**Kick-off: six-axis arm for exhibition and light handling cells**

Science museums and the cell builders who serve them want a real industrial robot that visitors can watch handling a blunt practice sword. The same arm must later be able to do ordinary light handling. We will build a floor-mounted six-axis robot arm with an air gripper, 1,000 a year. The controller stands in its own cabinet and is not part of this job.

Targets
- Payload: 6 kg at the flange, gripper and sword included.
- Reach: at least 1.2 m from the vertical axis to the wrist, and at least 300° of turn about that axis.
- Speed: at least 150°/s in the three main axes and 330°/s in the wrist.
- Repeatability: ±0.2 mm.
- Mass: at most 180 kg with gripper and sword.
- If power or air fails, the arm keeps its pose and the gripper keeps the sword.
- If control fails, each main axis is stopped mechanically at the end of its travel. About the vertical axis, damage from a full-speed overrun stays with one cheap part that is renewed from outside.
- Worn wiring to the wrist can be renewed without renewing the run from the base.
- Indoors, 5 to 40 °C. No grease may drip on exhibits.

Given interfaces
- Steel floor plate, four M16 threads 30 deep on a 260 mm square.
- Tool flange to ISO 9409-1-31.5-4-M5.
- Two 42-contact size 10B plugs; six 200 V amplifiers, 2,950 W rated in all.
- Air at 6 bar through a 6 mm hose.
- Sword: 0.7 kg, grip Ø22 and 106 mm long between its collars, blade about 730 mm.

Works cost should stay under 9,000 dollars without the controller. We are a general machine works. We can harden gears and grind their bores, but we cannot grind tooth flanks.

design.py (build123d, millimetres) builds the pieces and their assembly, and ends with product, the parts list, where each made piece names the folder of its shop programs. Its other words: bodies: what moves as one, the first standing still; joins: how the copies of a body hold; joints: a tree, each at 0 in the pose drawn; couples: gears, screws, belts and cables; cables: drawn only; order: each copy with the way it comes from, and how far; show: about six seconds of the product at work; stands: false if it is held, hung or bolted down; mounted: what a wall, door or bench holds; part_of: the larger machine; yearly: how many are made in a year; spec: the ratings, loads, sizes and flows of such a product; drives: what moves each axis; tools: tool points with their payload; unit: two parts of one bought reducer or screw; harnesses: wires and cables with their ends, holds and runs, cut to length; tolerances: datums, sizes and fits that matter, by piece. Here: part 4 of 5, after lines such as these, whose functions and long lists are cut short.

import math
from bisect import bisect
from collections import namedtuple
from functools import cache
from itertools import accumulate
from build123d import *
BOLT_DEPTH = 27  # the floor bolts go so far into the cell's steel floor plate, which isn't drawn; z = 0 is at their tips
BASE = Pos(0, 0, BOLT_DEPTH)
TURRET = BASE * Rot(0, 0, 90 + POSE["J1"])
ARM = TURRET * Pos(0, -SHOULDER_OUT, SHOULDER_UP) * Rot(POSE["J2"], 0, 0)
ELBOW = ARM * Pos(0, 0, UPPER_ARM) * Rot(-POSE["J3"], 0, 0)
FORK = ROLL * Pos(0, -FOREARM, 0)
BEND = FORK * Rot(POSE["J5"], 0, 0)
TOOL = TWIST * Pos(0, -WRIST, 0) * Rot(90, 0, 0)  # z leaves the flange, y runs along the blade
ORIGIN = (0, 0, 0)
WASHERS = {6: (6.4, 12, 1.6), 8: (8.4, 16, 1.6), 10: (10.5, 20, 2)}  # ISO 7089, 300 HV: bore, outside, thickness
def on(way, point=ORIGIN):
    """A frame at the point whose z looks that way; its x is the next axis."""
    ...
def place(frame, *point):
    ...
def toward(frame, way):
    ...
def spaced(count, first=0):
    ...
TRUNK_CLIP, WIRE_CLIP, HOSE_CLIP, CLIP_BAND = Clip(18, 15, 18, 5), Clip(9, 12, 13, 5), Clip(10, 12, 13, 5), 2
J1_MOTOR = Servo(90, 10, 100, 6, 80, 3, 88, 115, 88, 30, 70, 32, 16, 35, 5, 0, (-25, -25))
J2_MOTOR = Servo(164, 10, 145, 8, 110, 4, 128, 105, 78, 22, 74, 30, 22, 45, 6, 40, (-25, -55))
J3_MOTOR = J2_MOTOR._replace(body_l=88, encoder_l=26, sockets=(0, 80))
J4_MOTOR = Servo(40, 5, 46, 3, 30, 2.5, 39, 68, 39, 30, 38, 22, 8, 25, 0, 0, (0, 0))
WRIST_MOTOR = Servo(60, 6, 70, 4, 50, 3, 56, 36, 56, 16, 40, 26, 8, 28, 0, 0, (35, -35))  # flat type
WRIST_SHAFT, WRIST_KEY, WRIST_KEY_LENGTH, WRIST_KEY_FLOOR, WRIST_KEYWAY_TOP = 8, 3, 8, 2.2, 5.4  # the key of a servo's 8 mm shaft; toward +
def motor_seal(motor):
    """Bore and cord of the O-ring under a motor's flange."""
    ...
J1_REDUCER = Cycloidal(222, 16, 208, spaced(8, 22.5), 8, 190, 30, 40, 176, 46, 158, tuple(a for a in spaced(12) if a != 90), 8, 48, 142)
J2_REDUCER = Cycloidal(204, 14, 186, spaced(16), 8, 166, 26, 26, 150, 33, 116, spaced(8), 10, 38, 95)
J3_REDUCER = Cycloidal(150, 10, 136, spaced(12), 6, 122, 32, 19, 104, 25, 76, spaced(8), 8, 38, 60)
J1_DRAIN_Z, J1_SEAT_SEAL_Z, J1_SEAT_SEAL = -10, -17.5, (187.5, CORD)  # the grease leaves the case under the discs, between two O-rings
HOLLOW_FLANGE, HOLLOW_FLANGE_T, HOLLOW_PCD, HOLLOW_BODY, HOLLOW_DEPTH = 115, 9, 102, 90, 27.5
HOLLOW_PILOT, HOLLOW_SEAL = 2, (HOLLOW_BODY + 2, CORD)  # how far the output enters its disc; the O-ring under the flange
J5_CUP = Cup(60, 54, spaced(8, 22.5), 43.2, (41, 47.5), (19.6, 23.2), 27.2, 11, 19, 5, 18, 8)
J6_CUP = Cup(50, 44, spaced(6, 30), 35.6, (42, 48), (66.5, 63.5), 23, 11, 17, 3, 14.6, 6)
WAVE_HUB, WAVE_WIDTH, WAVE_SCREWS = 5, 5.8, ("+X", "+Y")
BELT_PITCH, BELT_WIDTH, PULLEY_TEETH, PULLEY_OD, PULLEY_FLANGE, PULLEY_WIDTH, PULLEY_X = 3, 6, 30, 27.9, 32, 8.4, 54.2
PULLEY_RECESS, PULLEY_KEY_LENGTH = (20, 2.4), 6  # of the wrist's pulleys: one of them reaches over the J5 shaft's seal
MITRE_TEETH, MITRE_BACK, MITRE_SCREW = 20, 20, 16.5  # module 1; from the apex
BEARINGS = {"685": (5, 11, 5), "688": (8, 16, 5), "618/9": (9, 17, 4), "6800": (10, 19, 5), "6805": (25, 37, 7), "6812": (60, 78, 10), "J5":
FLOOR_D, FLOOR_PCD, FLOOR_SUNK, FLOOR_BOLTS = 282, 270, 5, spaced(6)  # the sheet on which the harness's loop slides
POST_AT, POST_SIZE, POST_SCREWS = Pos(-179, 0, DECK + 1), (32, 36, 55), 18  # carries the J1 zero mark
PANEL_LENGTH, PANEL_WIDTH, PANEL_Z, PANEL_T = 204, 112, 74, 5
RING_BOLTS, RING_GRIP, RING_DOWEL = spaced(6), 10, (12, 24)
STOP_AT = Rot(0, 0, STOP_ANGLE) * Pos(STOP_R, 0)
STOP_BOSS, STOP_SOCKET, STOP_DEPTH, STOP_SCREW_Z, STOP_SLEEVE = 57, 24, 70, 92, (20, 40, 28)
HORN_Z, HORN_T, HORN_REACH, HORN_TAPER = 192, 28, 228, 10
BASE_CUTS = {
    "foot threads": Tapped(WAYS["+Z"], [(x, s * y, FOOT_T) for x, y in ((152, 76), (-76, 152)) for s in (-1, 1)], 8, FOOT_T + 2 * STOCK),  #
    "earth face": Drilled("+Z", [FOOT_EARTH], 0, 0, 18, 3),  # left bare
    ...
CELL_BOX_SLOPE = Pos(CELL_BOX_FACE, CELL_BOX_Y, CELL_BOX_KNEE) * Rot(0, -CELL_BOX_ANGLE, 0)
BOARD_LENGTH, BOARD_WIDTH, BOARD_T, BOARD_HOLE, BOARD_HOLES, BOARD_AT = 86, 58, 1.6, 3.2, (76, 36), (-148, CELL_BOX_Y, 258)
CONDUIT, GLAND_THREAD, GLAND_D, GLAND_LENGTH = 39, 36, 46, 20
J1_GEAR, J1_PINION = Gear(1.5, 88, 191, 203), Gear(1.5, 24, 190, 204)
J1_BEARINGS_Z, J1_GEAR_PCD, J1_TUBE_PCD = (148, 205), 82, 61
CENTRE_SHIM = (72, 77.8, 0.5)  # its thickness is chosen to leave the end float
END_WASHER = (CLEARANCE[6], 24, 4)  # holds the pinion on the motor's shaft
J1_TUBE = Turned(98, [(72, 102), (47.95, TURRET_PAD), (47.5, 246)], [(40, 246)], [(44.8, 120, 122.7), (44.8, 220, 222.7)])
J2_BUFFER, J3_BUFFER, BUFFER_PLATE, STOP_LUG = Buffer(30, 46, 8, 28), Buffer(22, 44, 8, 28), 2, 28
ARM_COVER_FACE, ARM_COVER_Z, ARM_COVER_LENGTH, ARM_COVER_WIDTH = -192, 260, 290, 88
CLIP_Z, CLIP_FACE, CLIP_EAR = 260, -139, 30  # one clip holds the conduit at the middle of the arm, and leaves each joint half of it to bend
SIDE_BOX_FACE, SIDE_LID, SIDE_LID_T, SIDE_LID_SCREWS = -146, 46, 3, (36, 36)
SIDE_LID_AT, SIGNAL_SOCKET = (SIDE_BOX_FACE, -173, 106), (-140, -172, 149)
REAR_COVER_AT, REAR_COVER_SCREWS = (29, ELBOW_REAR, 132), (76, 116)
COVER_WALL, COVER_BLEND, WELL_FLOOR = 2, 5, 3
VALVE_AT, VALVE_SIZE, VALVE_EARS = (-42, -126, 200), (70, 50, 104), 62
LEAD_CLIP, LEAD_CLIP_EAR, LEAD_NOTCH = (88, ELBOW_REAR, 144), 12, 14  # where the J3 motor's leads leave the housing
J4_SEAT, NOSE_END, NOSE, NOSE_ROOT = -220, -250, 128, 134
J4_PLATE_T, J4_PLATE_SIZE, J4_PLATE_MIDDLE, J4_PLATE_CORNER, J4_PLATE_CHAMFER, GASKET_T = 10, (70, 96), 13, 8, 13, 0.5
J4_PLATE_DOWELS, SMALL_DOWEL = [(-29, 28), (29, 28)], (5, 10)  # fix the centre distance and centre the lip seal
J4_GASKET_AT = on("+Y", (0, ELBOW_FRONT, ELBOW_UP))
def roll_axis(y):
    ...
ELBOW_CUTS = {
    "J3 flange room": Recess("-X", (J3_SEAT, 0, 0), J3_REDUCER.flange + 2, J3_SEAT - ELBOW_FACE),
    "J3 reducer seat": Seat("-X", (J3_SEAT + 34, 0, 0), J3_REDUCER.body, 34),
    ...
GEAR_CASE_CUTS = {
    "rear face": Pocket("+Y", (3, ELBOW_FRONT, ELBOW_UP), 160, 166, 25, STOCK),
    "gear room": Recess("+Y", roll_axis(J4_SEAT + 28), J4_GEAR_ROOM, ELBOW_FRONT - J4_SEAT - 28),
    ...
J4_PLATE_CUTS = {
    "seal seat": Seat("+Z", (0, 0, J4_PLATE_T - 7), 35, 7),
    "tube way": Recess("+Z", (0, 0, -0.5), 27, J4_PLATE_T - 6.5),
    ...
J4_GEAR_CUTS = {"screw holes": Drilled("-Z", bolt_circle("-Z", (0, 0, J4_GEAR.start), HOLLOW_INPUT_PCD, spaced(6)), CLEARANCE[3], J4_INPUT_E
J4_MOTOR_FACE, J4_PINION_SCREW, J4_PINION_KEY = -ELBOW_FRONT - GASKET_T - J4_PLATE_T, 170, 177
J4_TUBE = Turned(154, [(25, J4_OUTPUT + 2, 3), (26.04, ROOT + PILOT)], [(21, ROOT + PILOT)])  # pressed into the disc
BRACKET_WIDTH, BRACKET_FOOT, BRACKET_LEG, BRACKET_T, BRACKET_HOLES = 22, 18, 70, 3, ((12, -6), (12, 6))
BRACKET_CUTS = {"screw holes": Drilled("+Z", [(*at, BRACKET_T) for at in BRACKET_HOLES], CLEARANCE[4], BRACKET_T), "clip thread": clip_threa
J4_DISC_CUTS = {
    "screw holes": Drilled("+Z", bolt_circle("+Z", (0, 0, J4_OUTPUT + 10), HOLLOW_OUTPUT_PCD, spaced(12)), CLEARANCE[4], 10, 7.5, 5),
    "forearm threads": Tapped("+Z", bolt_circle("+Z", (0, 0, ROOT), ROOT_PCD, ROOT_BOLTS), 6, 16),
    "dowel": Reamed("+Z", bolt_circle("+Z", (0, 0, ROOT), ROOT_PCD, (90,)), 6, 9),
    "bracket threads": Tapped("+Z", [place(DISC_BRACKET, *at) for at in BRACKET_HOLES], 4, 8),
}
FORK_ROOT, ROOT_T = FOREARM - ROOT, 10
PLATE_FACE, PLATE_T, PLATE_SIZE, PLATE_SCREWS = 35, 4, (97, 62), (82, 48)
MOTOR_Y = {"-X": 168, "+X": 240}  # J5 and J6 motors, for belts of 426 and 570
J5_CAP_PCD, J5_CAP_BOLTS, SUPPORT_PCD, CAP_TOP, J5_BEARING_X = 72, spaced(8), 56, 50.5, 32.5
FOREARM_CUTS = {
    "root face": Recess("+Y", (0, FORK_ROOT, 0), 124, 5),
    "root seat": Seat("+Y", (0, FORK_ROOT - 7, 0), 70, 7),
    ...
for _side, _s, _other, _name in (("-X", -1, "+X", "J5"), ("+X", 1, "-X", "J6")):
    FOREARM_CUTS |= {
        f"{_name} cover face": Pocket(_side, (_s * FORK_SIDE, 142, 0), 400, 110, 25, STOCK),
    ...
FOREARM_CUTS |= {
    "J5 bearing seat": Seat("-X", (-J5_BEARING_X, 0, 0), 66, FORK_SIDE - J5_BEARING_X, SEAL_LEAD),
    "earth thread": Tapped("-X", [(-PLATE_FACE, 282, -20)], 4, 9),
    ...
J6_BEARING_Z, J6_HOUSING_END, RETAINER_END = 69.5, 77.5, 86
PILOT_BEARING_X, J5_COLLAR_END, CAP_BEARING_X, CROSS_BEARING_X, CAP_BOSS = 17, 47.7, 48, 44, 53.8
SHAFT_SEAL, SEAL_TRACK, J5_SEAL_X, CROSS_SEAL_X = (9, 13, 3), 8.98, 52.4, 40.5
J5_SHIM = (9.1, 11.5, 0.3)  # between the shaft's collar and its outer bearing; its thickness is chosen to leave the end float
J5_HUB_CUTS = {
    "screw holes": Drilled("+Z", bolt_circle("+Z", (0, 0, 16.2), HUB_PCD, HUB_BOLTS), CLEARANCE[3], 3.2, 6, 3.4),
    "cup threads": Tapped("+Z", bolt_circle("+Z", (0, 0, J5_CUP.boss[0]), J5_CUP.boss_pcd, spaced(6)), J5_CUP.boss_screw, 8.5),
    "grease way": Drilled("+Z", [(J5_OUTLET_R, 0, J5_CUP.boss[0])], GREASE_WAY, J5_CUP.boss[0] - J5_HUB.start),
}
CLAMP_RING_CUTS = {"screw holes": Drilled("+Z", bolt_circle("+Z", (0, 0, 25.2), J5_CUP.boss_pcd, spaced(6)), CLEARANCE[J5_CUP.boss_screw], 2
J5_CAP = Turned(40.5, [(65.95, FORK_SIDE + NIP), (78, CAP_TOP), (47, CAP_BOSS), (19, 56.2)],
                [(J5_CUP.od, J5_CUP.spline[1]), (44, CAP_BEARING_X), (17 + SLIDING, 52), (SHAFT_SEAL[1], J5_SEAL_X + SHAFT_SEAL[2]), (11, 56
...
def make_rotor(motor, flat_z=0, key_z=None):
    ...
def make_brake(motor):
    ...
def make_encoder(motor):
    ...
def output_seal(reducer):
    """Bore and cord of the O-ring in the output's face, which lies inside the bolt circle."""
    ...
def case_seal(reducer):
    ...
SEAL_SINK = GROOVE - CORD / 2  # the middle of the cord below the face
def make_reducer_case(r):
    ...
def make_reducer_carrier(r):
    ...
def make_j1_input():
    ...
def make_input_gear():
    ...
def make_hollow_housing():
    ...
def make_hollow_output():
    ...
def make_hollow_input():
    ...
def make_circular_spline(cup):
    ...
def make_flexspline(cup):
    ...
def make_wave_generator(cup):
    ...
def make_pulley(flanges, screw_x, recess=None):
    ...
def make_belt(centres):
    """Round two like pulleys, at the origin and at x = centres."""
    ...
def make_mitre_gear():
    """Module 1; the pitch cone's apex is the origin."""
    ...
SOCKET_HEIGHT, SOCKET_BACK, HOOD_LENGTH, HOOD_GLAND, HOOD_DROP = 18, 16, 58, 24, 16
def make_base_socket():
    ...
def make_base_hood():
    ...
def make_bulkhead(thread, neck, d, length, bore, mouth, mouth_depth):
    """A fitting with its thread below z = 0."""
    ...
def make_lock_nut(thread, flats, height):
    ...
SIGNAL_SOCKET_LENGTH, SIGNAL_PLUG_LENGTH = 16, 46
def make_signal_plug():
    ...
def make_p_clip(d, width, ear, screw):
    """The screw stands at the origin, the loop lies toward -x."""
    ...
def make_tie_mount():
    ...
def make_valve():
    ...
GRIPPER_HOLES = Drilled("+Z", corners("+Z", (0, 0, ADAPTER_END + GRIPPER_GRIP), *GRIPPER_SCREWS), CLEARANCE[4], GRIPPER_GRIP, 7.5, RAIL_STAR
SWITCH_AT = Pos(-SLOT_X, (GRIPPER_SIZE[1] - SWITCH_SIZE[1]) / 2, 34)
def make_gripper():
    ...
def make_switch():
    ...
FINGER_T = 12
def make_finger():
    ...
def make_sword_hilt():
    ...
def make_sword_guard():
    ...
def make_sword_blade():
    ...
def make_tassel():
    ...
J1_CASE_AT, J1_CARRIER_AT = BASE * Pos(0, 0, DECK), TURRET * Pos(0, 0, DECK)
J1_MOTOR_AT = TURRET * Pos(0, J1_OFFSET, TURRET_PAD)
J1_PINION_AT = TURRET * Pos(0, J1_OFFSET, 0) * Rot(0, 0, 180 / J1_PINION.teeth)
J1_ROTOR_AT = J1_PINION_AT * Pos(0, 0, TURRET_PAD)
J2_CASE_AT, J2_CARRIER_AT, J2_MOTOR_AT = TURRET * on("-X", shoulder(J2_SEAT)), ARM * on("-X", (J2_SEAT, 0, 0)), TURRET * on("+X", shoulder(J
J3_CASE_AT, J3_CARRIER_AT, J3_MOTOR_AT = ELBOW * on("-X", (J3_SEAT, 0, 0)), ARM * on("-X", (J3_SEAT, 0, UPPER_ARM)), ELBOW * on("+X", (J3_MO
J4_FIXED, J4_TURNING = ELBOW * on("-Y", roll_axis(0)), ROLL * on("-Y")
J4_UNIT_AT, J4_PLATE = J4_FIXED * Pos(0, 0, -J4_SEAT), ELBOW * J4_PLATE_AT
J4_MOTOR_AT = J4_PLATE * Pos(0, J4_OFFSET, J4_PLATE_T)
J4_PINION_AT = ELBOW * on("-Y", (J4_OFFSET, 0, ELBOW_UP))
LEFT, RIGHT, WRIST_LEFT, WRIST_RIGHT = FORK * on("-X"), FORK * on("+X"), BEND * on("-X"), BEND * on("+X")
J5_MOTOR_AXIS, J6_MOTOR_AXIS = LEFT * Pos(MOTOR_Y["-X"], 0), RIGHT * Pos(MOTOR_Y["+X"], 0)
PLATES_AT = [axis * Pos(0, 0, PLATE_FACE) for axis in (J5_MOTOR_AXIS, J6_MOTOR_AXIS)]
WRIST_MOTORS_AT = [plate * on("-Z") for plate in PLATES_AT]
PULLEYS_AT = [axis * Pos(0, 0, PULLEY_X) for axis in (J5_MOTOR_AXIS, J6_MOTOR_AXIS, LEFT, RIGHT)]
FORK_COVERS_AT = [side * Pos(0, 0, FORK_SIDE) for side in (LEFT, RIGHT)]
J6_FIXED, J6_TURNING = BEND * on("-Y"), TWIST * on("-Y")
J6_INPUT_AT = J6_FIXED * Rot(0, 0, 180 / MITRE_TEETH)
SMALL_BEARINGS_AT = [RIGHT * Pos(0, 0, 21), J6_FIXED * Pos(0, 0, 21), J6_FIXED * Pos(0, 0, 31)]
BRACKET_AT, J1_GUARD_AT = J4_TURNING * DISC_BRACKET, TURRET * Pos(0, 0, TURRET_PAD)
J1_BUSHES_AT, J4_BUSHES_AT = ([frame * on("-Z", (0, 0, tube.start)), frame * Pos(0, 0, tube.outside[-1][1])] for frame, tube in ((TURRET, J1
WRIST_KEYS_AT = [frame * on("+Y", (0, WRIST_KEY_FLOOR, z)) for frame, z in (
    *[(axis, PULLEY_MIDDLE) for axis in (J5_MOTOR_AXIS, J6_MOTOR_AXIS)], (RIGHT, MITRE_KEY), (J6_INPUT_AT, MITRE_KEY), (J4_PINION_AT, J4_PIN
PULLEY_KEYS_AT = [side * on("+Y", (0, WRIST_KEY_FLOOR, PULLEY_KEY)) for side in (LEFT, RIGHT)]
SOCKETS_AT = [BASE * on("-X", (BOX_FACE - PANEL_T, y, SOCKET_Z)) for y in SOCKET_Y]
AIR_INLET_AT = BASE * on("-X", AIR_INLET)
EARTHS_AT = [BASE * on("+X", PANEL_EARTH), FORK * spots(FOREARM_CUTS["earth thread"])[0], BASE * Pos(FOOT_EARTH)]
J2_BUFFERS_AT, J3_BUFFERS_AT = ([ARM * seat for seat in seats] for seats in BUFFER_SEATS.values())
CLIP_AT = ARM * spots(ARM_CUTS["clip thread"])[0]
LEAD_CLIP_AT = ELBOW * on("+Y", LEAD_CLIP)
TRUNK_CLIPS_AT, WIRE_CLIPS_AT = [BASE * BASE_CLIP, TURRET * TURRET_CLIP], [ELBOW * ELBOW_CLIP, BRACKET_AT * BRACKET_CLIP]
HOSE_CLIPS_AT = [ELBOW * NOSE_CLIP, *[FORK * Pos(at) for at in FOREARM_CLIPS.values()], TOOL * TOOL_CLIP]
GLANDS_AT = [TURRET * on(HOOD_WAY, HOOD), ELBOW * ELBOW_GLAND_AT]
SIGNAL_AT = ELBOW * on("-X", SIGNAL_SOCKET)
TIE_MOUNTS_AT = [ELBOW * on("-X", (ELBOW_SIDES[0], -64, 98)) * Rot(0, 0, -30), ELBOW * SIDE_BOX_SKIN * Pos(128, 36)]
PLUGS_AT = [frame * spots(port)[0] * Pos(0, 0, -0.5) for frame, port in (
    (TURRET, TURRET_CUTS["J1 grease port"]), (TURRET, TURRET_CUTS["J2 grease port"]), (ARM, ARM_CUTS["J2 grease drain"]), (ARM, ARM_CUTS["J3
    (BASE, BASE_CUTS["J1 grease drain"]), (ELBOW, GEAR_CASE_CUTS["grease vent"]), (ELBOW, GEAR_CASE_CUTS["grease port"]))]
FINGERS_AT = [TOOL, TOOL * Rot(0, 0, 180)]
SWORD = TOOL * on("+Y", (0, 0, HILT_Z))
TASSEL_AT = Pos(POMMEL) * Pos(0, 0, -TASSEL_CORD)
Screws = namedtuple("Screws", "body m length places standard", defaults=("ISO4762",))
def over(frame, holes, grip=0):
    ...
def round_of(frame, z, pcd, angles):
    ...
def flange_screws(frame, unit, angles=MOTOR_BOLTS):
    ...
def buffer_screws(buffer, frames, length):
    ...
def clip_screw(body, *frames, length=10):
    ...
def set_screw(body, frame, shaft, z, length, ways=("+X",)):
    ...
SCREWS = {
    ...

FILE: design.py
    "J3 buffer screw": buffer_screws(J3_BUFFER, J3_BUFFERS_AT, 12),
    "Side lid screw": Screws("elbow", 4, 10, over(ELBOW, ELBOW_CUTS["lid threads"], SIDE_LID_T)),
    "Rear cover screw": Screws("elbow", 4, 12, over(ELBOW, ELBOW_CUTS["cover threads"], WELL_FLOOR)),
    "Lead clip screw": Screws("elbow", 5, 10, over(ELBOW, ELBOW_CUTS["clip threads"], CLIP_BAND)),
    "Valve screw": Screws("elbow", 4, 10, over(ELBOW, ELBOW_CUTS["valve threads"], 3)),
    "Gear case screw": Screws("elbow", 5, 40, over(ELBOW, GEAR_CASE_CUTS["screw seats"])),
    "J4 unit screw": Screws("elbow", 4, 20, over(ELBOW, GEAR_CASE_CUTS["reducer threads"], HOLLOW_FLANGE_T)),
    "J4 plate screw": Screws("elbow", 4, 20, over(J4_PLATE, J4_PLATE_CUTS["screw holes"])),
    "J4 motor screw": Screws("elbow", 3, 12, flange_screws(J4_MOTOR_AT, J4_MOTOR)),
    "Nose clip screw": Screws("elbow", 5, 10, over(ELBOW, GEAR_CASE_CUTS["clip thread"], CLIP_BAND)),
    "J4 pinion screw": set_screw("J4 rotor", J4_PINION_AT, 8, J4_PINION_SCREW, 5),

    "J4 gear screw": Screws("J4 input", 3, 16, over(J4_FIXED, J4_GEAR_CUTS["screw holes"])),
    "J4 output screw": Screws("forearm", 4, 16, over(J4_TURNING, J4_DISC_CUTS["screw holes"])),
    "Forearm bracket screw": Screws("forearm", 4, 8, over(BRACKET_AT, BRACKET_CUTS["screw holes"])),
    "Bracket clip screw": clip_screw("forearm", WIRE_CLIPS_AT[1], length=6),
    "Forearm clip screw": clip_screw("forearm", *HOSE_CLIPS_AT[1:3]),
    "Forearm screw": Screws("forearm", 6, 20, over(J4_TURNING, J4_DISC_CUTS["forearm threads"], ROOT_T + WASHERS[6][2])),
    "J5 motor screw": Screws("forearm", 4, 10, flange_screws(WRIST_MOTORS_AT[0], WRIST_MOTOR)),
    "J6 motor screw": Screws("forearm", 4, 10, flange_screws(WRIST_MOTORS_AT[1], WRIST_MOTOR)),
    "J5 plate screw": Screws("forearm", 4, 12, over(FORK, FOREARM_CUTS["J5 plate threads"], PLATE_T)),
    "J6 plate screw": Screws("forearm", 4, 12, over(FORK, FOREARM_CUTS["J6 plate threads"], PLATE_T)),
    "J5 cover screw": Screws("forearm", 4, 10, over(FORK, FOREARM_CUTS["J5 cover threads"], WELL_FLOOR)),
    "J6 cover screw": Screws("forearm", 4, 10, over(FORK, FOREARM_CUTS["J6 cover threads"], WELL_FLOOR)),
    "J5 cap screw": Screws("forearm", 3, 10, over(LEFT, J5_CAP_CUTS["screw holes"]), "ISO7380"),
    "J5 spline screw": Screws("forearm", 3, 8, over(LEFT, J5_CAP_CUTS["spline holes"]), "ISO7380"),
    "Support cap screw": Screws("forearm", 3, 10, over(RIGHT, SUPPORT_CAP_CUTS["screw holes"]), "ISO7380"),
    "J5 motor pulley screw": set_screw("J5 rotor", J5_MOTOR_AXIS, 8, PULLEY_MIDDLE, 8),
    "J6 motor pulley screw": set_screw("J6 rotor", J6_MOTOR_AXIS, 8, PULLEY_MIDDLE, 8),
    "J5 pulley screw": set_screw("J5 input", LEFT, 8, PULLEY_KEY, 8),
    "J6 pulley screw": set_screw("cross shaft", RIGHT, 8, PULLEY_KEY, 8),
    "J5 wave screw": set_screw("J5 input", LEFT, 8, J5_CUP.spline[0] - WAVE_HUB / 2, 5, WAVE_SCREWS),
    "J6 wave screw": set_screw("J6 input", J6_INPUT_AT, 6, J6_CUP.spline[0] - WAVE_HUB / 2, 4, WAVE_SCREWS),
    "Cross mitre screw": set_screw("cross shaft", RIGHT, 8, MITRE_SCREW, 4),
    "J6 mitre screw": set_screw("J6 input", J6_INPUT_AT, 8, MITRE_SCREW, 4),
    "J5 hub screw": Screws("wrist", 3, 10, over(WRIST_LEFT, J5_HUB_CUTS["screw holes"])),
    "J5 cup screw": Screws("wrist", J5_CUP.boss_screw, 12, over(WRIST_LEFT, CLAMP_RING_CUTS["screw holes"])),
    "Sleeve screw": Screws("wrist", 3, 12, over(WRIST_RIGHT, SLEEVE_CUTS["screw holes"])),
    "J6 spline screw": Screws("wrist", 3, 16, round_of(J6_FIXED, J6_CUP.spline[1], J6_CUP.pcd, J6_CUP.bolts)),
    "J6 housing screw": Screws("wrist", 4, 50, over(J6_FIXED, RETAINER_CUTS["screw holes"])),
    "Wrist grease screw": Screws("wrist", 5, 6, over(BEND, WRIST_BODY_CUTS["grease port"]), "ISO7380"),
    "Wrist vent screw": Screws("wrist", 5, 5, over(BEND, WRIST_BODY_CUTS["grease vent"], -0.5), "ISO4026"),
    "J5 outlet screw": Screws("wrist", 5, 5, over(BEND, WRIST_BODY_CUTS["J5 grease outlet"], -0.5), "ISO4026"),
    "J6 outlet screw": Screws("wrist", 5, 5, over(BEND, WRIST_BODY_CUTS["J6 grease outlet"], -0.5), "ISO4026"),
    "J5 grease screw": Screws("forearm", 5, 5, over(LEFT, J5_CAP_CUTS["grease port"]), "ISO4026"),
    "J6 grease screw": Screws("wrist", 6, 8, over(J6_FIXED, J6_HOUSING_CUTS["grease port"])),
    "J6 cup screw": Screws("flange", J6_CUP.boss_screw, 12, [at * on("-Z") for at in round_of(J6_TURNING, J6_CUP.boss[1], J6_CUP.boss_pcd, spaced(6))]),
    "Adapter screw": Screws("flange", 5, 20, over(TOOL, ADAPTER_CUTS["screw holes"])),
    "Gripper screw": Screws("flange", 4, 40, over(TOOL, GRIPPER_HOLES)),
    "Hose bracket screw": Screws("flange", 4, 10, over(TOOL, ADAPTER_CUTS["bracket threads"], BRACKET_T), "ISO7380"),
    "Tool clip screw": clip_screw("flange", HOSE_CLIPS_AT[3], length=6),
    "Right jaw screw": Screws("right finger", 6, 20, over(FINGERS_AT[0], JAW_CUTS["finger threads"], FINGER_T)),
    "Left jaw screw": Screws("left finger", 6, 20, over(FINGERS_AT[1], JAW_CUTS["finger threads"], FINGER_T)),
}


def screws(name):
    s = SCREWS[name]
    return [at * make_screw(s.standard, s.m, s.length) for at in s.places]


# Washers spread the load of these screws on the aluminium castings.
WASHERED = {"J2 output washer": "J2 output screw", "J3 output washer": "J3 output screw", "Forearm washer": "Forearm screw"}


def washers(name):
    s = SCREWS[WASHERED[name]]
    return [at * Pos(0, 0, -WASHERS[s.m][2]) * make_washer(*WASHERS[s.m]) for at in s.places]


def groove_middle(blank):
    return Pos(0, 0, sum(blank.grooves[0][1:]) / 2)


if __name__ == "__main__":
    assembly = Compound(children=[
        BASE * make_base(),  # Base-1
        BASE * make_ring(),  # Base ring-1
        *[at * make_dowel(*RING_DOWEL) for at in over(BASE, BASE_CUTS["ring dowels"], -RING_DOWEL[1] / 2)],  # Ring dowel
        BASE * POST_AT * make_zero_post(),  # Zero post-1
        *[at * make_washer(17, 30, 3) for at in over(BASE, BASE_CUTS["anchor holes"])],  # Floor washer
        PANEL_AT * make_connector_plate(),  # Connector plate-1
        *[at * make_base_socket() for at in SOCKETS_AT],  # Base socket
        *[at * make_base_hood() for at in SOCKETS_AT],  # Base plug
        AIR_INLET_AT * make_bulkhead(14, 16, 19, 16, 4, 6, 12),  # Air inlet-1
        AIR_INLET_AT * on("-Z", (0, 0, -PANEL_T)) * make_lock_nut(14, 17, 4),  # Air inlet nut-1
        BASE * on("-Z", (0, 0, FLOOR_SUNK)) * make_base_floor(),  # Base floor-1
        BASE * STOP_AT * make_j1_stop_pin(),  # J1 stop pin-1
        BASE * STOP_AT * Pos(0, 0, HORN_Z) * make_washer(*STOP_SLEEVE),  # J1 stop sleeve-1
        *[at * make_p_clip(*TRUNK_CLIP) for at in TRUNK_CLIPS_AT],  # Trunk clip
        *[at * make_p_clip(*WIRE_CLIP) for at in WIRE_CLIPS_AT],  # Wire clip
        *[at * make_p_clip(*HOSE_CLIP) for at in HOSE_CLIPS_AT],  # Hose clip
        J1_CASE_AT * make_reducer_case(J1_REDUCER),  # J1 reducer case-1
        J1_CARRIER_AT * make_reducer_carrier(J1_REDUCER),  # J1 reducer carrier-1
        TURRET * make_j1_input(),  # J1 reducer input-1
        J1_CARRIER_AT * Pos(0, 0, J1_REDUCER.output_z - SEAL_SINK) * make_o_ring(*output_seal(J1_REDUCER)),  # J1 output O-ring-1
        J1_CASE_AT * Pos(0, 0, SEAL_SINK) * make_o_ring(*case_seal(J1_REDUCER)),  # J1 case O-ring-1
        J1_CASE_AT * Pos(0, 0, J1_SEAT_SEAL_Z) * make_o_ring(*J1_SEAT_SEAL),  # J1 seat O-ring-1
        *[TURRET * Pos(0, 0, z) * make_inner_ring("6812") for z in J1_BEARINGS_Z],  # Centre bearing inner
        *[TURRET * Pos(0, 0, z) * make_outer_ring("6812") for z in J1_BEARINGS_Z],  # Centre bearing outer
        TURRET * Pos(0, 0, J1_BEARINGS_Z[1] + BEARINGS["6812"][2]) * make_washer(*CENTRE_SHIM),  # Centre shim-1
        TURRET * make_j1_gear(),  # J1 centre gear-1
        TURRET * make_j1_tube(),  # J1 cable tube-1
        *[TURRET * Pos(0, 0, (low + high) / 2) * make_o_ring(45, 2) for _, low, high in J1_TUBE.grooves],  # Tube O-ring
        TURRET * make_turret(),  # Turret-1
        J1_GUARD_AT * make_j1_guard(),  # J1 guard tube-1
        *[at * make_cable_bush(J1_TUBE.inside[0][0]) for at in J1_BUSHES_AT],  # J1 cable bush
        J1_MOTOR_AT * Pos(0, 0, -SEAL_SINK) * make_o_ring(*motor_seal(J1_MOTOR)),  # J1 motor O-ring-1
        *[at * Pos(0, 0, -SEAL_SINK) * make_o_ring(*motor_seal(J2_MOTOR)) for at in (J2_MOTOR_AT, J3_MOTOR_AT)],  # Motor O-ring
        J1_MOTOR_AT * make_motor(J1_MOTOR),  # J1 motor-1
        J1_ROTOR_AT * make_rotor(J1_MOTOR),  # J1 rotor-1
        J1_MOTOR_AT * make_brake(J1_MOTOR),  # J1 brake-1
        J1_MOTOR_AT * make_encoder(J1_MOTOR),  # J1 encoder-1
        J1_ROTOR_AT * make_key(J1_MOTOR),  # Pinion key-1
        J1_PINION_AT * make_j1_pinion(),  # J1 pinion-1
        J1_PINION_AT * on("-Z", (0, 0, J1_PINION.start)) * make_washer(*END_WASHER),  # Pinion washer-1
        TURRET * on("-X", BOARD_AT) * make_battery_board(),  # Battery board-1
        TURRET * Pos(CELL_BOX_SLOPE.position) * make_battery_lid(),  # Battery lid-1
        J2_CASE_AT * make_reducer_case(J2_REDUCER),  # J2 reducer case-1
        J2_CARRIER_AT * make_reducer_carrier(J2_REDUCER),  # J2 reducer carrier-1
        J2_MOTOR_AT * make_input_gear(),  # J2 reducer input-1
        J2_CARRIER_AT * Pos(0, 0, J2_REDUCER.output_z - SEAL_SINK) * make_o_ring(*output_seal(J2_REDUCER)),  # J2 output O-ring-1
        J2_CASE_AT * Pos(0, 0, SEAL_SINK) * make_o_ring(*case_seal(J2_REDUCER)),  # J2 case O-ring-1
        J2_MOTOR_AT * make_motor(J2_MOTOR),  # J2 motor-1
        J2_MOTOR_AT * make_rotor(J2_MOTOR),  # J2 rotor-1
        J2_MOTOR_AT * make_brake(J2_MOTOR),  # J2 brake-1
        J2_MOTOR_AT * make_encoder(J2_MOTOR),  # J2 encoder-1
        *[at * make_key(J2_MOTOR) for at in (J2_MOTOR_AT, J3_MOTOR_AT)],  # Input key
        J2_BUFFERS_AT[0] * make_front_buffer(),  # J2 front buffer-1
        J2_BUFFERS_AT[0] * make_front_buffer_core(),  # J2 front buffer core-1
        J2_BUFFERS_AT[1] * make_buffer(J2_BUFFER),  # J2 rear buffer-1
        J2_BUFFERS_AT[1] * make_buffer_core(J2_BUFFER),  # J2 rear buffer core-1
        *[at * make_buffer(J3_BUFFER) for at in J3_BUFFERS_AT],  # J3 buffer
        *[at * make_buffer_core(J3_BUFFER) for at in J3_BUFFERS_AT],  # J3 buffer core
        *[at * make_screw("DIN906", 10, 8) for at in PLUGS_AT],  # Grease plug
        *[at * make_bulkhead(GLAND_THREAD, 12, GLAND_D, GLAND_LENGTH, 29, CONDUIT, 16) for at in GLANDS_AT],  # Conduit gland
        ARM * make_upper_arm(),  # Upper arm-1
        CLIP_AT * make_p_clip(CONDUIT, 15, CLIP_EAR, 6),  # Conduit clip-1
        ARM * on("-X", (ARM_COVER_FACE, 0, ARM_COVER_Z)) * make_arm_cover(),  # Arm cover-1
        ELBOW * make_elbow_housing(),  # Elbow housing-1
        J3_CASE_AT * make_reducer_case(J3_REDUCER),  # J3 reducer case-1
        J3_CARRIER_AT * make_reducer_carrier(J3_REDUCER),  # J3 reducer carrier-1
        J3_MOTOR_AT * make_input_gear(),  # J3 reducer input-1
        J3_CARRIER_AT * Pos(0, 0, J3_REDUCER.output_z - SEAL_SINK) * make_o_ring(*output_seal(J3_REDUCER)),  # J3 output O-ring-1
        J3_CASE_AT * Pos(0, 0, SEAL_SINK) * make_o_ring(*case_seal(J3_REDUCER)),  # J3 case O-ring-1
        J3_MOTOR_AT * make_motor(J3_MOTOR),  # J3 motor-1
        J3_MOTOR_AT * make_rotor(J3_MOTOR),  # J3 rotor-1
        J3_MOTOR_AT * make_brake(J3_MOTOR),  # J3 brake-1
        J3_MOTOR_AT * make_encoder(J3_MOTOR),  # J3 encoder-1
        ELBOW * on("-X", SIDE_LID_AT) * make_side_lid(),  # Side lid-1
        SIGNAL_AT * make_bulkhead(16, 12, 20, SIGNAL_SOCKET_LENGTH, 0, 12, 9),  # Signal socket-1
        SIGNAL_AT * Pos(0, 0, SIGNAL_SOCKET_LENGTH) * make_signal_plug(),  # Signal plug-1
        LEAD_CLIP_AT * make_p_clip(8, 12, LEAD_CLIP_EAR, 5),  # Lead clip-1
        ELBOW * on("+Y", REAR_COVER_AT) * make_rear_cover(),  # Rear cover-1
        ELBOW * Pos(VALVE_AT) * make_valve(),  # Gripper valve-1
        ELBOW * make_j4_gear_case(),  # J4 gear case-1
        *[at * make_dowel(6, 16) for at in over(ELBOW, ELBOW_CUTS["gear case dowels"], -8) + over(J4_TURNING, J4_DISC_CUTS["dowel"], -8)],  # Dowel
        J4_UNIT_AT * make_hollow_housing(),  # J4 reducer housing-1
        J4_TURNING * Pos(0, 0, -J4_SEAT) * make_hollow_output(),  # J4 reducer output-1
        J4_UNIT_AT * make_hollow_input(),  # J4 reducer input-1
        J4_FIXED * make_j4_gear(),  # J4 gear-1
        J4_PLATE * make_j4_motor_plate(),  # J4 motor plate-1
        ELBOW * J4_GASKET_AT * make_j4_gasket(),  # J4 gasket-1
        *[at * make_dowel(*SMALL_DOWEL) for at in over(ELBOW, GEAR_CASE_CUTS["plate dowels"], -SMALL_DOWEL[1] / 2)],  # Plate dowel
        J4_UNIT_AT * Pos(0, 0, SEAL_SINK) * make_o_ring(*HOLLOW_SEAL),  # J4 case O-ring-1
        J4_MOTOR_AT * Pos(0, 0, -SEAL_SINK) * make_o_ring(*motor_seal(J4_MOTOR)),  # J4 motor O-ring-1
        J4_PLATE * Pos(0, 0, J4_PLATE_T - 7) * make_lip_seal(25, 35, 7),  # J4 lip seal-1
        J4_MOTOR_AT * make_motor(J4_MOTOR),  # J4 motor-1
        J4_MOTOR_AT * make_rotor(J4_MOTOR, J4_MOTOR_FACE - J4_PINION_SCREW, J4_MOTOR_FACE - J4_PINION_KEY),  # J4 rotor-1
        J4_MOTOR_AT * make_brake(J4_MOTOR),  # J4 brake-1
        J4_MOTOR_AT * make_encoder(J4_MOTOR),  # J4 encoder-1
        J4_PINION_AT * make_j4_pinion(),  # J4 pinion-1
        J4_TURNING * make_j4_disc(),  # J4 output disc-1
        J4_TURNING * make_j4_tube(),  # J4 cable tube-1
        BRACKET_AT * make_clip_bracket(),  # Clip bracket-1
        *[at * make_cable_bush(J4_TUBE.inside[0][0]) for at in J4_BUSHES_AT],  # J4 cable bush
        FORK * make_forearm(),  # Forearm-1
        *[at * make_wrist_motor_plate() for at in PLATES_AT],  # Wrist motor plate
        *[at * make_motor(WRIST_MOTOR) for at in WRIST_MOTORS_AT],  # Wrist motor
        *[at * make_rotor(WRIST_MOTOR, PLATE_FACE - PULLEY_MIDDLE) for at in WRIST_MOTORS_AT],  # Wrist rotor
        *[at * make_brake(WRIST_MOTOR) for at in WRIST_MOTORS_AT],  # Wrist brake
        *[at * make_encoder(WRIST_MOTOR) for at in WRIST_MOTORS_AT],  # Wrist encoder
        *[at * make_pulley(2, PULLEY_MIDDLE) for at in PULLEYS_AT[:2]],  # Pulley
        *[at * make_pulley(1, PULLEY_KEY, PULLEY_RECESS) for at in PULLEYS_AT[2:]],  # Wrist pulley
        *[at * make_wrist_key(WRIST_KEY_LENGTH) for at in WRIST_KEYS_AT],  # Wrist key
        *[at * make_wrist_key(PULLEY_KEY_LENGTH) for at in PULLEY_KEYS_AT],  # Pulley key
        LEFT * Pos(0, 0, PULLEY_MIDDLE - BELT_WIDTH / 2) * make_belt(MOTOR_Y["-X"]),  # J5 belt-1
        RIGHT * Pos(0, 0, PULLEY_MIDDLE - BELT_WIDTH / 2) * make_belt(MOTOR_Y["+X"]),  # J6 belt-1
        *[at * make_fork_cover() for at in FORK_COVERS_AT],  # Fork cover
        *[at * make_tie_mount() for at in TIE_MOUNTS_AT],  # Tie mount
        BEND * make_wrist_body(),  # Wrist body-1
        WRIST_LEFT * make_j5_hub(),  # J5 hub-1
        LEFT * Pos(0, 0, J5_BEARING_X) * make_inner_ring("J5"),  # J5 bearing inner-1
        LEFT * Pos(0, 0, J5_BEARING_X) * make_outer_ring("J5"),  # J5 bearing outer-1
        LEFT * make_circular_spline(J5_CUP),  # J5 circular spline-1
        WRIST_LEFT * make_flexspline(J5_CUP),  # J5 flexspline-1
        LEFT * make_wave_generator(J5_CUP),  # J5 wave generator-1
        WRIST_LEFT * make_clamp_ring(),  # J5 clamp ring-1
        LEFT * make_j5_shaft(),  # J5 shaft-1
        LEFT * make_j5_cap(),  # J5 cap-1

        LEFT * groove_middle(J5_CAP) * make_o_ring(*J5_CAP_SEAL),  # J5 cap O-ring-1
        LEFT * Pos(0, 0, J5_COLLAR_END) * make_washer(*J5_SHIM),  # J5 shim-1
        LEFT * Pos(0, 0, J5_SHAFT.start) * make_inner_ring("685"),  # Pilot bearing inner-1
        LEFT * Pos(0, 0, J5_SHAFT.start) * make_outer_ring("685"),  # Pilot bearing outer-1
        LEFT * Pos(0, 0, CAP_BEARING_X) * make_inner_ring("618/9"),  # Cap bearing inner-1
        LEFT * Pos(0, 0, CAP_BEARING_X) * make_outer_ring("618/9"),  # Cap bearing outer-1
        LEFT * Pos(0, 0, J5_SEAL_X) * make_lip_seal(*SHAFT_SEAL),  # J5 shaft seal-1
        RIGHT * Pos(0, 0, CROSS_BEARING_X) * make_inner_ring("6800"),  # Cross bearing inner-1
        RIGHT * Pos(0, 0, CROSS_BEARING_X) * make_outer_ring("6800"),  # Cross bearing outer-1
        *[at * make_inner_ring("688") for at in SMALL_BEARINGS_AT],  # Shaft bearing inner
        *[at * make_outer_ring("688") for at in SMALL_BEARINGS_AT],  # Shaft bearing outer
        WRIST_RIGHT * make_cross_sleeve(),  # Cross sleeve-1
        WRIST_RIGHT * groove_middle(SLEEVE) * make_o_ring(*SLEEVE_SEAL),  # Sleeve O-ring-1
        WRIST_RIGHT * Pos(0, 0, CROSS_SEAL_X) * make_lip_seal(*SHAFT_SEAL),  # Cross shaft seal-1
        RIGHT * Pos(0, 0, SUPPORT_CAP.start) * make_inner_ring("6805"),  # Support bearing inner-1
        RIGHT * Pos(0, 0, SUPPORT_CAP.start) * make_outer_ring("6805"),  # Support bearing outer-1
        RIGHT * Pos(0, 0, SUPPORT_CAP.start + BEARINGS["6805"][2]) * make_washer(*SUPPORT_SHIM),  # Support shim-1
        RIGHT * make_support_cap(),  # Support cap-1
        RIGHT * make_cross_shaft(),  # Cross shaft-1
        *[at * make_mitre_gear() for at in (RIGHT, J6_INPUT_AT)],  # Mitre gear
        *[at * Pos(0, 0, MITRE_BACK) * make_washer(8.1, 10.5, 1) for at in (RIGHT, J6_INPUT_AT)],  # Mitre shim
        J6_FIXED * make_j6_cartridge(),  # J6 cartridge-1
        J6_INPUT_AT * make_j6_shaft(),  # J6 shaft-1
        J6_FIXED * make_circular_spline(J6_CUP),  # J6 circular spline-1
        J6_TURNING * make_flexspline(J6_CUP),  # J6 flexspline-1
        J6_INPUT_AT * make_wave_generator(J6_CUP),  # J6 wave generator-1
        J6_FIXED * make_j6_housing(),  # J6 housing-1
        J6_TURNING * make_cup_seat(),  # J6 cup seat-1
        J6_FIXED * Pos(0, 0, J6_BEARING_Z) * make_inner_ring("J6"),  # J6 bearing inner-1
        J6_FIXED * Pos(0, 0, J6_BEARING_Z) * make_outer_ring("J6"),  # J6 bearing outer-1
        J6_FIXED * make_j6_retainer(),  # J6 retainer-1
        J6_FIXED * Pos(0, 0, RETAINER_END - 7) * make_lip_seal(30, 40, 7),  # J6 lip seal-1
        J6_TURNING * make_tool_flange(),  # Tool flange-1
        TOOL * Pos(0, FLANGE_PCD / 2, -5) * make_dowel(*SMALL_DOWEL),  # Flange dowel-1
        TOOL * make_tool_adapter(),  # Tool adapter-1
        *[at * make_dowel(*SMALL_DOWEL) for at in over(TOOL, ADAPTER_CUTS["gripper dowels"], -SMALL_DOWEL[1] / 2)],  # Gripper dowel
        TOOL * make_gripper(),  # Gripper-1
        TOOL * SWITCH_AT * make_switch(),  # Gripper switch-1
        TOOL * HOSE_BRACKET * make_hose_bracket(),  # Hose bracket-1
        *[at * make_finger() for at in FINGERS_AT],  # Gripper finger
        *[at * make_jaw() for at in FINGERS_AT],  # Jaw
        SWORD * make_sword_hilt(),  # Sword hilt-1
        SWORD * make_sword_guard(),  # Sword guard-1
        SWORD * make_sword_blade(),  # Sword blade-1
        TASSEL_AT * make_tassel(),  # Tassel-1
        *screws("Floor bolt"),  # Floor bolt
        *screws("Zero post screw"),  # Zero post screw
        *screws("Ring screw"),  # Ring screw
        *screws("Connector plate screw"),  # Connector plate screw
        *screws("Socket screw"),  # Socket screw
        *screws("Foot earth screw"),  # Foot earth screw
        *screws("Plate earth screw"),  # Plate earth screw
        *screws("Forearm earth screw"),  # Forearm earth screw
        *screws("Stop pin screw"),  # Stop pin screw
        *screws("Box screw"),  # Box screw
        *screws("Base floor screw"),  # Base floor screw
        *screws("Base clip screw"),  # Base clip screw
        *screws("J1 case screw"),  # J1 case screw
        *screws("J1 output screw"),  # J1 output screw
        *screws("J1 tube screw"),  # J1 tube screw
        *screws("J1 gear screw"),  # J1 gear screw
        *screws("J1 pinion screw"),  # J1 pinion screw
        *screws("J1 motor screw"),  # J1 motor screw
        *screws("Turret clip screw"),  # Turret clip screw
        *screws("J1 guard screw"),  # J1 guard screw
        *screws("Board screw"),  # Board screw
        *screws("Upper lid screw"),  # Upper lid screw
        *screws("Lower lid screw"),  # Lower lid screw
        *screws("J2 case screw"),  # J2 case screw
        *screws("J2 input screw"),  # J2 input screw
        *screws("J2 motor screw"),  # J2 motor screw
        *screws("J2 buffer screw"),  # J2 buffer screw
        *screws("J2 output screw"),  # J2 output screw
        *screws("J3 output screw"),  # J3 output screw
        *screws("Conduit clip screw"),  # Conduit clip screw
        *screws("Arm cover screw"),  # Arm cover screw
        *screws("J3 case screw"),  # J3 case screw
        *screws("J3 input screw"),  # J3 input screw
        *screws("J3 motor screw"),  # J3 motor screw
        *screws("J3 buffer screw"),  # J3 buffer screw
        *screws("Side lid screw"),  # Side lid screw
        *screws("Rear cover screw"),  # Rear cover screw
        *screws("Lead clip screw"),  # Lead clip screw
        *screws("Valve screw"),  # Valve screw
        *screws("Gear case screw"),  # Gear case screw
        *screws("J4 unit screw"),  # J4 unit screw
        *screws("J4 plate screw"),  # J4 plate screw
        *screws("J4 motor screw"),  # J4 motor screw
        *screws("Nose clip screw"),  # Nose clip screw
        *screws("J4 pinion screw"),  # J4 pinion screw
        *screws("J4 gear screw"),  # J4 gear screw
        *screws("J4 output screw"),  # J4 output screw
        *screws("Forearm bracket screw"),  # Forearm bracket screw
        *screws("Bracket clip screw"),  # Bracket clip screw
        *screws("Forearm clip screw"),  # Forearm clip screw
        *screws("Forearm screw"),  # Forearm screw
        *screws("J5 motor screw"),  # J5 motor screw
        *screws("J6 motor screw"),  # J6 motor screw
        *screws("J5 plate screw"),  # J5 plate screw
        *screws("J6 plate screw"),  # J6 plate screw
        *screws("J5 cover screw"),  # J5 cover screw
        *screws("J6 cover screw"),  # J6 cover screw
        *screws("J5 cap screw"),  # J5 cap screw
        *screws("J5 spline screw"),  # J5 spline screw
        *screws("Support cap screw"),  # Support cap screw
        *screws("J5 motor pulley screw"),  # J5 motor pulley screw
        *screws("J6 motor pulley screw"),  # J6 motor pulley screw
        *screws("J5 pulley screw"),  # J5 pulley screw
        *screws("J6 pulley screw"),  # J6 pulley screw
        *screws("J5 wave screw"),  # J5 wave screw
        *screws("J6 wave screw"),  # J6 wave screw
        *screws("Cross mitre screw"),  # Cross mitre screw
        *screws("J6 mitre screw"),  # J6 mitre screw
        *screws("J5 hub screw"),  # J5 hub screw
        *screws("J5 cup screw"),  # J5 cup screw
        *screws("Sleeve screw"),  # Sleeve screw
        *screws("J6 spline screw"),  # J6 spline screw
        *screws("J6 housing screw"),  # J6 housing screw
        *screws("Wrist grease screw"),  # Wrist grease screw
        *screws("Wrist vent screw"),  # Wrist vent screw
        *screws("J5 outlet screw"),  # J5 outlet screw
        *screws("J6 outlet screw"),  # J6 outlet screw
        *screws("J5 grease screw"),  # J5 grease screw
        *screws("J6 grease screw"),  # J6 grease screw
        *screws("J6 cup screw"),  # J6 cup screw
        *screws("Adapter screw"),  # Adapter screw
        *screws("Gripper screw"),  # Gripper screw
        *screws("Hose bracket screw"),  # Hose bracket screw
        *screws("Tool clip screw"),  # Tool clip screw
        *screws("Right jaw screw"),  # Right jaw screw
        *screws("Left jaw screw"),  # Left jaw screw
        *washers("J2 output washer"),  # J2 output washer
        *washers("J3 output washer"),  # J3 output washer
        *washers("Forearm washer"),  # Forearm washer
    ])


# ---------------------------------------------------------------- wiring
# The controller stands in a cabinet of its own, with the amplifiers, the brake supply and the stop circuit that cuts both.
#   Base socket 1   3 x 200 V from six amplifiers to the motors: J1 5.8 A, J2 5.7 A, J3 3.8 A, J4 1.4 A, J5 and J6 1.0 A, three times that for seconds;
#                   an earth wire to each motor frame, the connector plate and the forearm; six switched 24 V outputs to the brakes, 0.8 A at J1 to J3 and 0.3 A at J4 to J6
#   Base socket 2   to each encoder a twisted pair for 5 V, 0.1 A and one for data, under a screen with a pin of its own; two 24 V outputs, 0.05 A, to the gripper valve,
#                   and one 24 V input from the gripper's reed switch
#   Battery board   3.6 V, 0.1 mA to each encoder while the controller is off
#   Air inlet       6 bar to the gripper valve
#   Foot            a second earth, from the cell's bonding bar
# axis: pieces, copy, motor, where it sits, size of its wires, amps of motor and brake
MOTORS = {
    "J1": ("J1", 1, J1_MOTOR, J1_MOTOR_AT, 18, 5.8, 0.8), "J2": ("J2", 1, J2_MOTOR, J2_MOTOR_AT, 18, 5.7, 0.8), "J3": ("J3", 1, J3_MOTOR, J3_MOTOR_AT, 18, 3.8, 0.8),
    "J4": ("J4", 1, J4_MOTOR, J4_MOTOR_AT, 22, 1.4, 0.3), "J5": ("Wrist", 1, WRIST_MOTOR, WRIST_MOTORS_AT[0], 22, 1, 0.3), "J6": ("Wrist", 2, WRIST_MOTOR, WRIST_MOTORS_AT[1], 22, 1, 0.3),
}


def end(copy, by, frame, at=ORIGIN, out="+Z", **more):
    return {"on": copy, "by": by, "at": place(frame, *at), "out": toward(frame, out), **more}


def hold(frame, at, along, **how):
    return {"at": place(frame, *at), "along": toward(frame, along), **how}


def clipped(name, n):
    clip, frames = {"Trunk clip": (TRUNK_CLIP, TRUNK_CLIPS_AT), "Wire clip": (WIRE_CLIP, WIRE_CLIPS_AT), "Hose clip": (HOSE_CLIP, HOSE_CLIPS_AT)}[name]
    return hold(frames[n - 1], (-clip.ear, 0, clip.d / 2 + CLIP_BAND), "+Y", by=f"{name}-{n}", after=f"{name}-{n}")


def via(frame, *points):
    return [place(frame, *p) for p in points]


def sleeved(*run, cover="sleeve"):
    return {"via": list(run), "cover": cover}


def motor_ends(*axes):
    ends = {}
    for axis in axes:
        name, n, motor, frame, *_ = MOTORS[axis]
        for part, piece, plug, outlet in zip(("power", "encoder"), ("brake", "encoder"), ("M17 6", "M12 8") if motor.key else ("Micro-Fit 2x3", "Micro-Fit 2x4"), motor_outlets(motor)):
            ends[f"{axis} {part}"] = end(f"{name} {piece}-{n}", plug, frame * outlet, row=toward(frame * outlet, "+X"), keyed="by the length and label of its branch")
    return ends


def power_nets(axis):
    """Net, gauge, colour and amps, in the order of the pins."""
    *_, gauge, amps, brake = MOTORS[axis]
    return [(f"{axis} {net}", *rest) for net, *rest in (
        ("U", gauge, "red", amps), ("V", gauge, "white", amps), ("W", gauge, "black", amps), ("PE", gauge, "green-yellow", 0), ("BRAKE+", 24, "yellow", brake), ("BRAKE-", 24, "blue", brake))]


def encoder_nets(axis):
    return [(f"{axis} {net}", *rest) for net, *rest in (("5V", "red", 0.1), ("0V", "black", 0.1), ("DATA+", "blue", 0.02), ("DATA-", "violet", 0.02), ("SCREEN", "grey", 0))]


def pin(start, k):
    """start: an end, and the first pin that this lead has there."""
    return f"{start[0]}.{start[1] + k}"


def power_wires(axis, a, b):
    return [[net, pin(a, k), pin(b, k), f"AWG{gauge} flex {colour}", amps] for k, (net, gauge, colour, amps) in enumerate(power_nets(axis))]


def battery_wires(a, b):
    return [[net, pin(a, k), pin(b, k), f"AWG26 flex {colour}", 0.001] for k, (net, colour) in enumerate((("VBAT", "orange"), ("BAT0V", "brown")))]


def encoder_cable(axis, a, b):
    return {"kind": "2x2x0.14 screened twisted pair robot cable with drain wire", "d": 3.2, "from": a[0], "to": b[0],
            "cores": [[net, str(a[1] + k), str(b[1] + k), *rest] for k, (net, *rest) in enumerate(encoder_nets(axis))]}


def valve_wires(a, b):
    return [[net, pin(a, k), pin(b, k), f"AWG24 flex {colour}", amps] for k, (net, colour, amps) in enumerate(VALVE_NETS)]


def leads(axes, start, stop):
    """The wires and cables of these axes between two of the three places below."""
    ends = [(axis, *zip(start(axis), stop(axis))) for axis in axes]
    return [w for axis, power, _, battery in ends for w in power_wires(axis, *power) + battery_wires(*battery)], [encoder_cable(axis, *data) for axis, _, data, _ in ends]


def at_base(axis):
    k = list(MOTORS).index(axis)
    return ("power", 6 * k + 1), ("signal", 5 * k + 1), ("battery", 2 * k + 1)


def at_elbow(axis):
    k = WRIST_AXES.index(axis)
    return ("wrist power", 6 * k + 1), ("wrist signal", 8 * k + 1), ("wrist signal", 8 * k + 6)


def at_motor(axis):
    return (f"{axis} power", 1), (f"{axis} encoder", 1), (f"{axis} encoder", 6)


def inline(name, other, out):
    """One half of a plug pair behind the rear cover."""
    by, x = INLINE[name]
    return {"by": by, "at": place(ELBOW, x, 12, 166), "out": toward(ELBOW, out), "row": toward(ELBOW, "+X"), "body": "elbow", "mates": f"{other}.{name}"}


ARM_AXES, WRIST_AXES = ("J1", "J2", "J3", "J4"), ("J5", "J6")
INLINE = {"valve": ("Micro-Fit 2x2", -6), "wrist power": ("Micro-Fit 2x7", 17), "wrist signal": ("Micro-Fit 2x8", 48)}
VALVE_NETS = (("VALVE OPEN", "white", 0.05), ("VALVE SHUT", "black", 0.05), ("VALVE 0V", "blue", 0.05), ("GRIPPED", "brown", 0.01))
EARTH_NETS = ("PE", "FOREARM PE")
ARM_WIRES, ARM_CABLES = leads(ARM_AXES, at_base, at_motor)
TRUNK_WIRES, TRUNK_CABLES = leads(WRIST_AXES, at_base, at_elbow)
WRIST_WIRES, WRIST_CABLES = leads(WRIST_AXES, at_elbow, at_motor)
VALVE = ELBOW * Pos(VALVE_AT)
CLIP_MIDDLE = (-CLIP_EAR, 0, CONDUIT / 2 + CLIP_BAND)


def floor_lead(name, start, kind, d, reach, length, nets=()):
    """From the connector plate down to the floor, where it goes on to the controller."""
    x, y, _ = start["at"]
    cores = {"cores": [[net, str(k), str(k), *rest] for k, (net, *rest) in enumerate(nets, 1)]} if nets else {}
    return {"name": name, "ends": {"robot": start, "floor": {"by": "open", "at": [x - reach[0], y - reach[1], BOLT_DEPTH + d / 2 + 1], "out": [0.2, 1, 0]}},
            "runs": [["robot", length, "floor"]], "cables": [{"kind": kind, "d": d, "from": "robot", "to": "floor", **cores}]}


def base_plug(n):
    return end(f"Base socket-{n}", "heavy-duty 42", SOCKETS_AT[n - 1], (0, HOOD_DROP, SOCKET_HEIGHT + HOOD_LENGTH + HOOD_GLAND), drawn=f"Base plug-{n}", keyed="by coding pins")


GUARD = "conduit 29"  # fine-ribbed, highly flexible robot grade
HARNESSES = [
    {"name": "Forearm", "after": "J4 cable bush-1",
     "ends": {**{name: inline(name, "Arm", "+Y") for name in ("wrist power", "wrist signal")}, **motor_ends(*WRIST_AXES),
              "earth": end("Forearm earth screw-1", "ring M4", EARTHS_AT[1], out="-Y", row=toward(EARTHS_AT[1], "+Z"))},
     "holds": {"elbow": clipped("Wire clip", 1), "forearm": clipped("Wire clip", 2)},
     "runs": [["wrist power", 150, *via(ELBOW, (10, 52, 166), (-10, 64, 150), (-13, 64, 120), (10, 62, 99)), "elbow"],
              ["wrist signal", 185, *via(ELBOW, (36, 54, 174), (0, 66, 168), (-15, 66, 128), (10, 62, 99)), "elbow"],
              # Loose, greased wires: behind the J4 tube they wind a loop that opens and closes as the forearm rolls.
              ["elbow", 555, *via(ELBOW, (62, 64, 100), (78, 73, 122), (68, 78, 152), (36, 74, 162), (8, 48, 143), roll_axis(5), roll_axis(-145), roll_axis(-260)), "forearm"],
              sleeved("forearm", 205, *via(FORK, (-14, 300, 18), (6, 280, 28), (9, 240, 32.5), (9, 208, 32)), "J5 power"),
              sleeved("forearm", 205, *via(FORK, (-8, 300, -22), (14, 280, -26), (20, 240, -32.5), (22, 212, -28)), "J5 encoder"),
              ["forearm", 110, *via(FORK, (-15, 280, 8), (-26, 262, 8), (-38, 264, 8)), "earth"], sleeved("forearm", 130, "J6 power"), sleeved("forearm", 130, "J6 encoder")],
     "wires": WRIST_WIRES + [[EARTH_NETS[1], "wrist power.13", "earth.1", "AWG20 flex green-yellow", 0]], "cables": WRIST_CABLES},
    {"name": "Socket tail", "after": "Signal socket-1",
     "ends": {"socket": end("Signal socket-1", "lead", SIGNAL_AT, (0, 0, -12), "-Z", row=toward(SIGNAL_AT, "+X"), pitch=3), "valve": inline("valve", "Arm", "+Y")},
     "runs": [sleeved("socket", 300, *via(ELBOW, (-100, -162, 152), (-70, -134, 156), (-36, -100, 174), (-28, -20, 170), (-26, 22, 166), (-15, 36, 162)), "valve")],
     "wires": valve_wires(("valve", 1), ("socket", 1))},
    {"name": "Arm", "after": "Forearm-1",
     "ends": {**{name: end("Connector plate-1", "heavy-duty 42", SOCKETS_AT[n - 1], (0, 0, -SOCKET_BACK), "-Z", drawn=f"Base socket-{n}", keyed="by coding pins", fitted_in_place=True, amps=10)
                 for n, name in ((1, "power"), (2, "signal"))},
              "air": end("Air inlet-1", "fitting", AIR_INLET_AT, (0, 0, -16), "-Z"),
              "plate earth": end("Plate earth screw-1", "ring M4", EARTHS_AT[0], out="-X", row=toward(EARTHS_AT[0], "+Z")),
              "battery": {"board": "Battery board-1", "ref": "J1", "fitted_in_place": True},
              "valve air": end("Gripper valve-1", "fitting", VALVE, (0, 0, -10), "-Z"),
              **{name: inline(name, "Socket tail" if name == "valve" else "Forearm", "-Y") for name in INLINE}, **motor_ends(*ARM_AXES)},
     "holds": {"base": clipped("Trunk clip", 1), "turret": clipped("Trunk clip", 2),
               **{name: hold(GLANDS_AT[n - 1], (0, 0, 12), "+Z", by=f"Conduit gland-{n}") for n, name in ((1, "lower gland"), (2, "upper gland"))},
               "arm clip": hold(CLIP_AT, CLIP_MIDDLE, "+Y", by="Conduit clip-1", after="Conduit clip-1"),
               "lead clip": hold(LEAD_CLIP_AT, (-LEAD_CLIP_EAR, 0, 4 + CLIP_BAND), "+Y", by="Lead clip-1", after="Lead clip-1"),
               "fan-out": hold(ELBOW, (-40, -58, 148), (0.9, 0.35, 0.25))},
     "runs": [["power", 125, "base"], ["signal", 155, "base"], ["air", 200, "base"], ["plate earth", 215, "base"],
              # Loose, greased wires: a loop round the base's floor winds and unwinds with J1, and rises through the tubes.
              ["base", 960, *via(BASE, (-50, -108, 50), (30, -110, 24), (98, -56, 16), (108, 28, 16), (62, 92, 16), (-2, 86, 17), (-12, 34, 38), (0, 0, 105), (0, 0, 400)), "turret"],
              sleeved("turret", 260, *via(TURRET, (20, 2, 474), (75, 6, 455), (120, 12, 400), (120, 26, 368)), "J1 power"),
              sleeved("turret", 240, *via(TURRET, (20, 8, 478), (78, 20, 465), (116, 30, 412)), "J1 encoder"),
              sleeved("turret", 200, *via(TURRET, (22, -6, 474), (60, -12, 450), (86, -24, 402)), "J2 power"),
              sleeved("turret", 280, *via(TURRET, (22, -12, 474), (52, -24, 435), (76, -48, 365), (110, -75, 340)), "J2 encoder"),
              sleeved("turret", 430, *via(TURRET, (-14, 16, 468), (-40, 32, 430), (-46, 24, 300), (-78, 5, 241), (-120, 5, 231), (-150, 5, 223), (-168, 5, 227)), "battery"),
              sleeved("turret", 410, *via(TURRET, (14, -18, 480), (36, -46, 452), (38, -62, 385), (20, -104, 332), (-25, -138, 320), (-62, -134, 323)), "lower gland"),
              sleeved("lower gland", 512, *via(TURRET, (-160, -52, 340), (-204, -52, 400)), *via(ARM, (-200, 36, 30), (-168, 16, 105)), "arm clip", cover=GUARD),
              sleeved("arm clip", 580, *via(ARM, (-164, -8, 400), (-196, -45, 500), (-216, -100, 590), (-190, -140, 660)), "upper gland", cover=GUARD),
              ["upper gland", 67, *via(GLANDS_AT[1], (0, 0, -10), (0, 0, -28)), "fan-out"],
              ["fan-out", 165, *via(ELBOW, (-10, -62, 140), (-6, -100, 135), (-36, -126, 150)), "valve air"],
              ["fan-out", 110, *via(ELBOW, (0, -62, 172), (26, -72, 180)), "J4 power"],
              ["fan-out", 110, *via(ELBOW, (-2, -50, 170), (24, -52, 181)), "J4 encoder"],
              sleeved("fan-out", 205, *via(ELBOW, (0, -36, 148), (22, -10, 132), (42, 42, 126), (60, 61, 132)), "lead clip"),
              sleeved("lead clip", 220, *via(ELBOW, (115, 62, 132), (135, 95, 95), (115, 132, 30)), "J3 power"),
              sleeved("lead clip", 110, *via(ELBOW, (115, 61, 132), (134, 38, 128)), "J3 encoder"),
              ["fan-out", 85, "valve"], ["fan-out", 95, "wrist power"], ["fan-out", 120, "wrist signal"]],
     "wires": ARM_WIRES + TRUNK_WIRES + valve_wires(("signal", 31), ("valve", 1))
     + [[EARTH_NETS[0], "power.37", "plate earth.1", "AWG16 flex green-yellow", 0], [EARTH_NETS[1], "power.38", "wrist power.13", "AWG20 flex green-yellow", 0]],
     "cables": ARM_CABLES + TRUNK_CABLES + [{"kind": "PU hose", "d": 6, "from": "air", "to": "valve air"}]},
    {"name": "Valve lead",
     "ends": {"plug": end("Signal socket-1", "M12 4", SIGNAL_AT, (0, 0, SIGNAL_SOCKET_LENGTH + SIGNAL_PLUG_LENGTH), drawn="Signal plug-1"),
              "valve": end("Gripper valve-1", "mould", VALVE, (-18, VALVE_SIZE[1] / 2 - 1, 20), "+Y")},
     "holds": {"mount": hold(TIE_MOUNTS_AT[0], (0, 0, 12), "+X", tie="Tie mount-1")},
     "runs": [sleeved("plug", 336, *via(ELBOW, (-246, -156, 118), (-215, -132, 68), (-155, -119, 58), (-96, -103, 76)), "mount", cover="dark grey conduit 9"),
              sleeved("mount", 200, *via(ELBOW, (-67, -36, 122), (-68, -28, 165), (-63, -55, 208)), "valve", cover="dark grey conduit 9")],
     "wires": valve_wires(("plug", 1), ("valve", 1))},
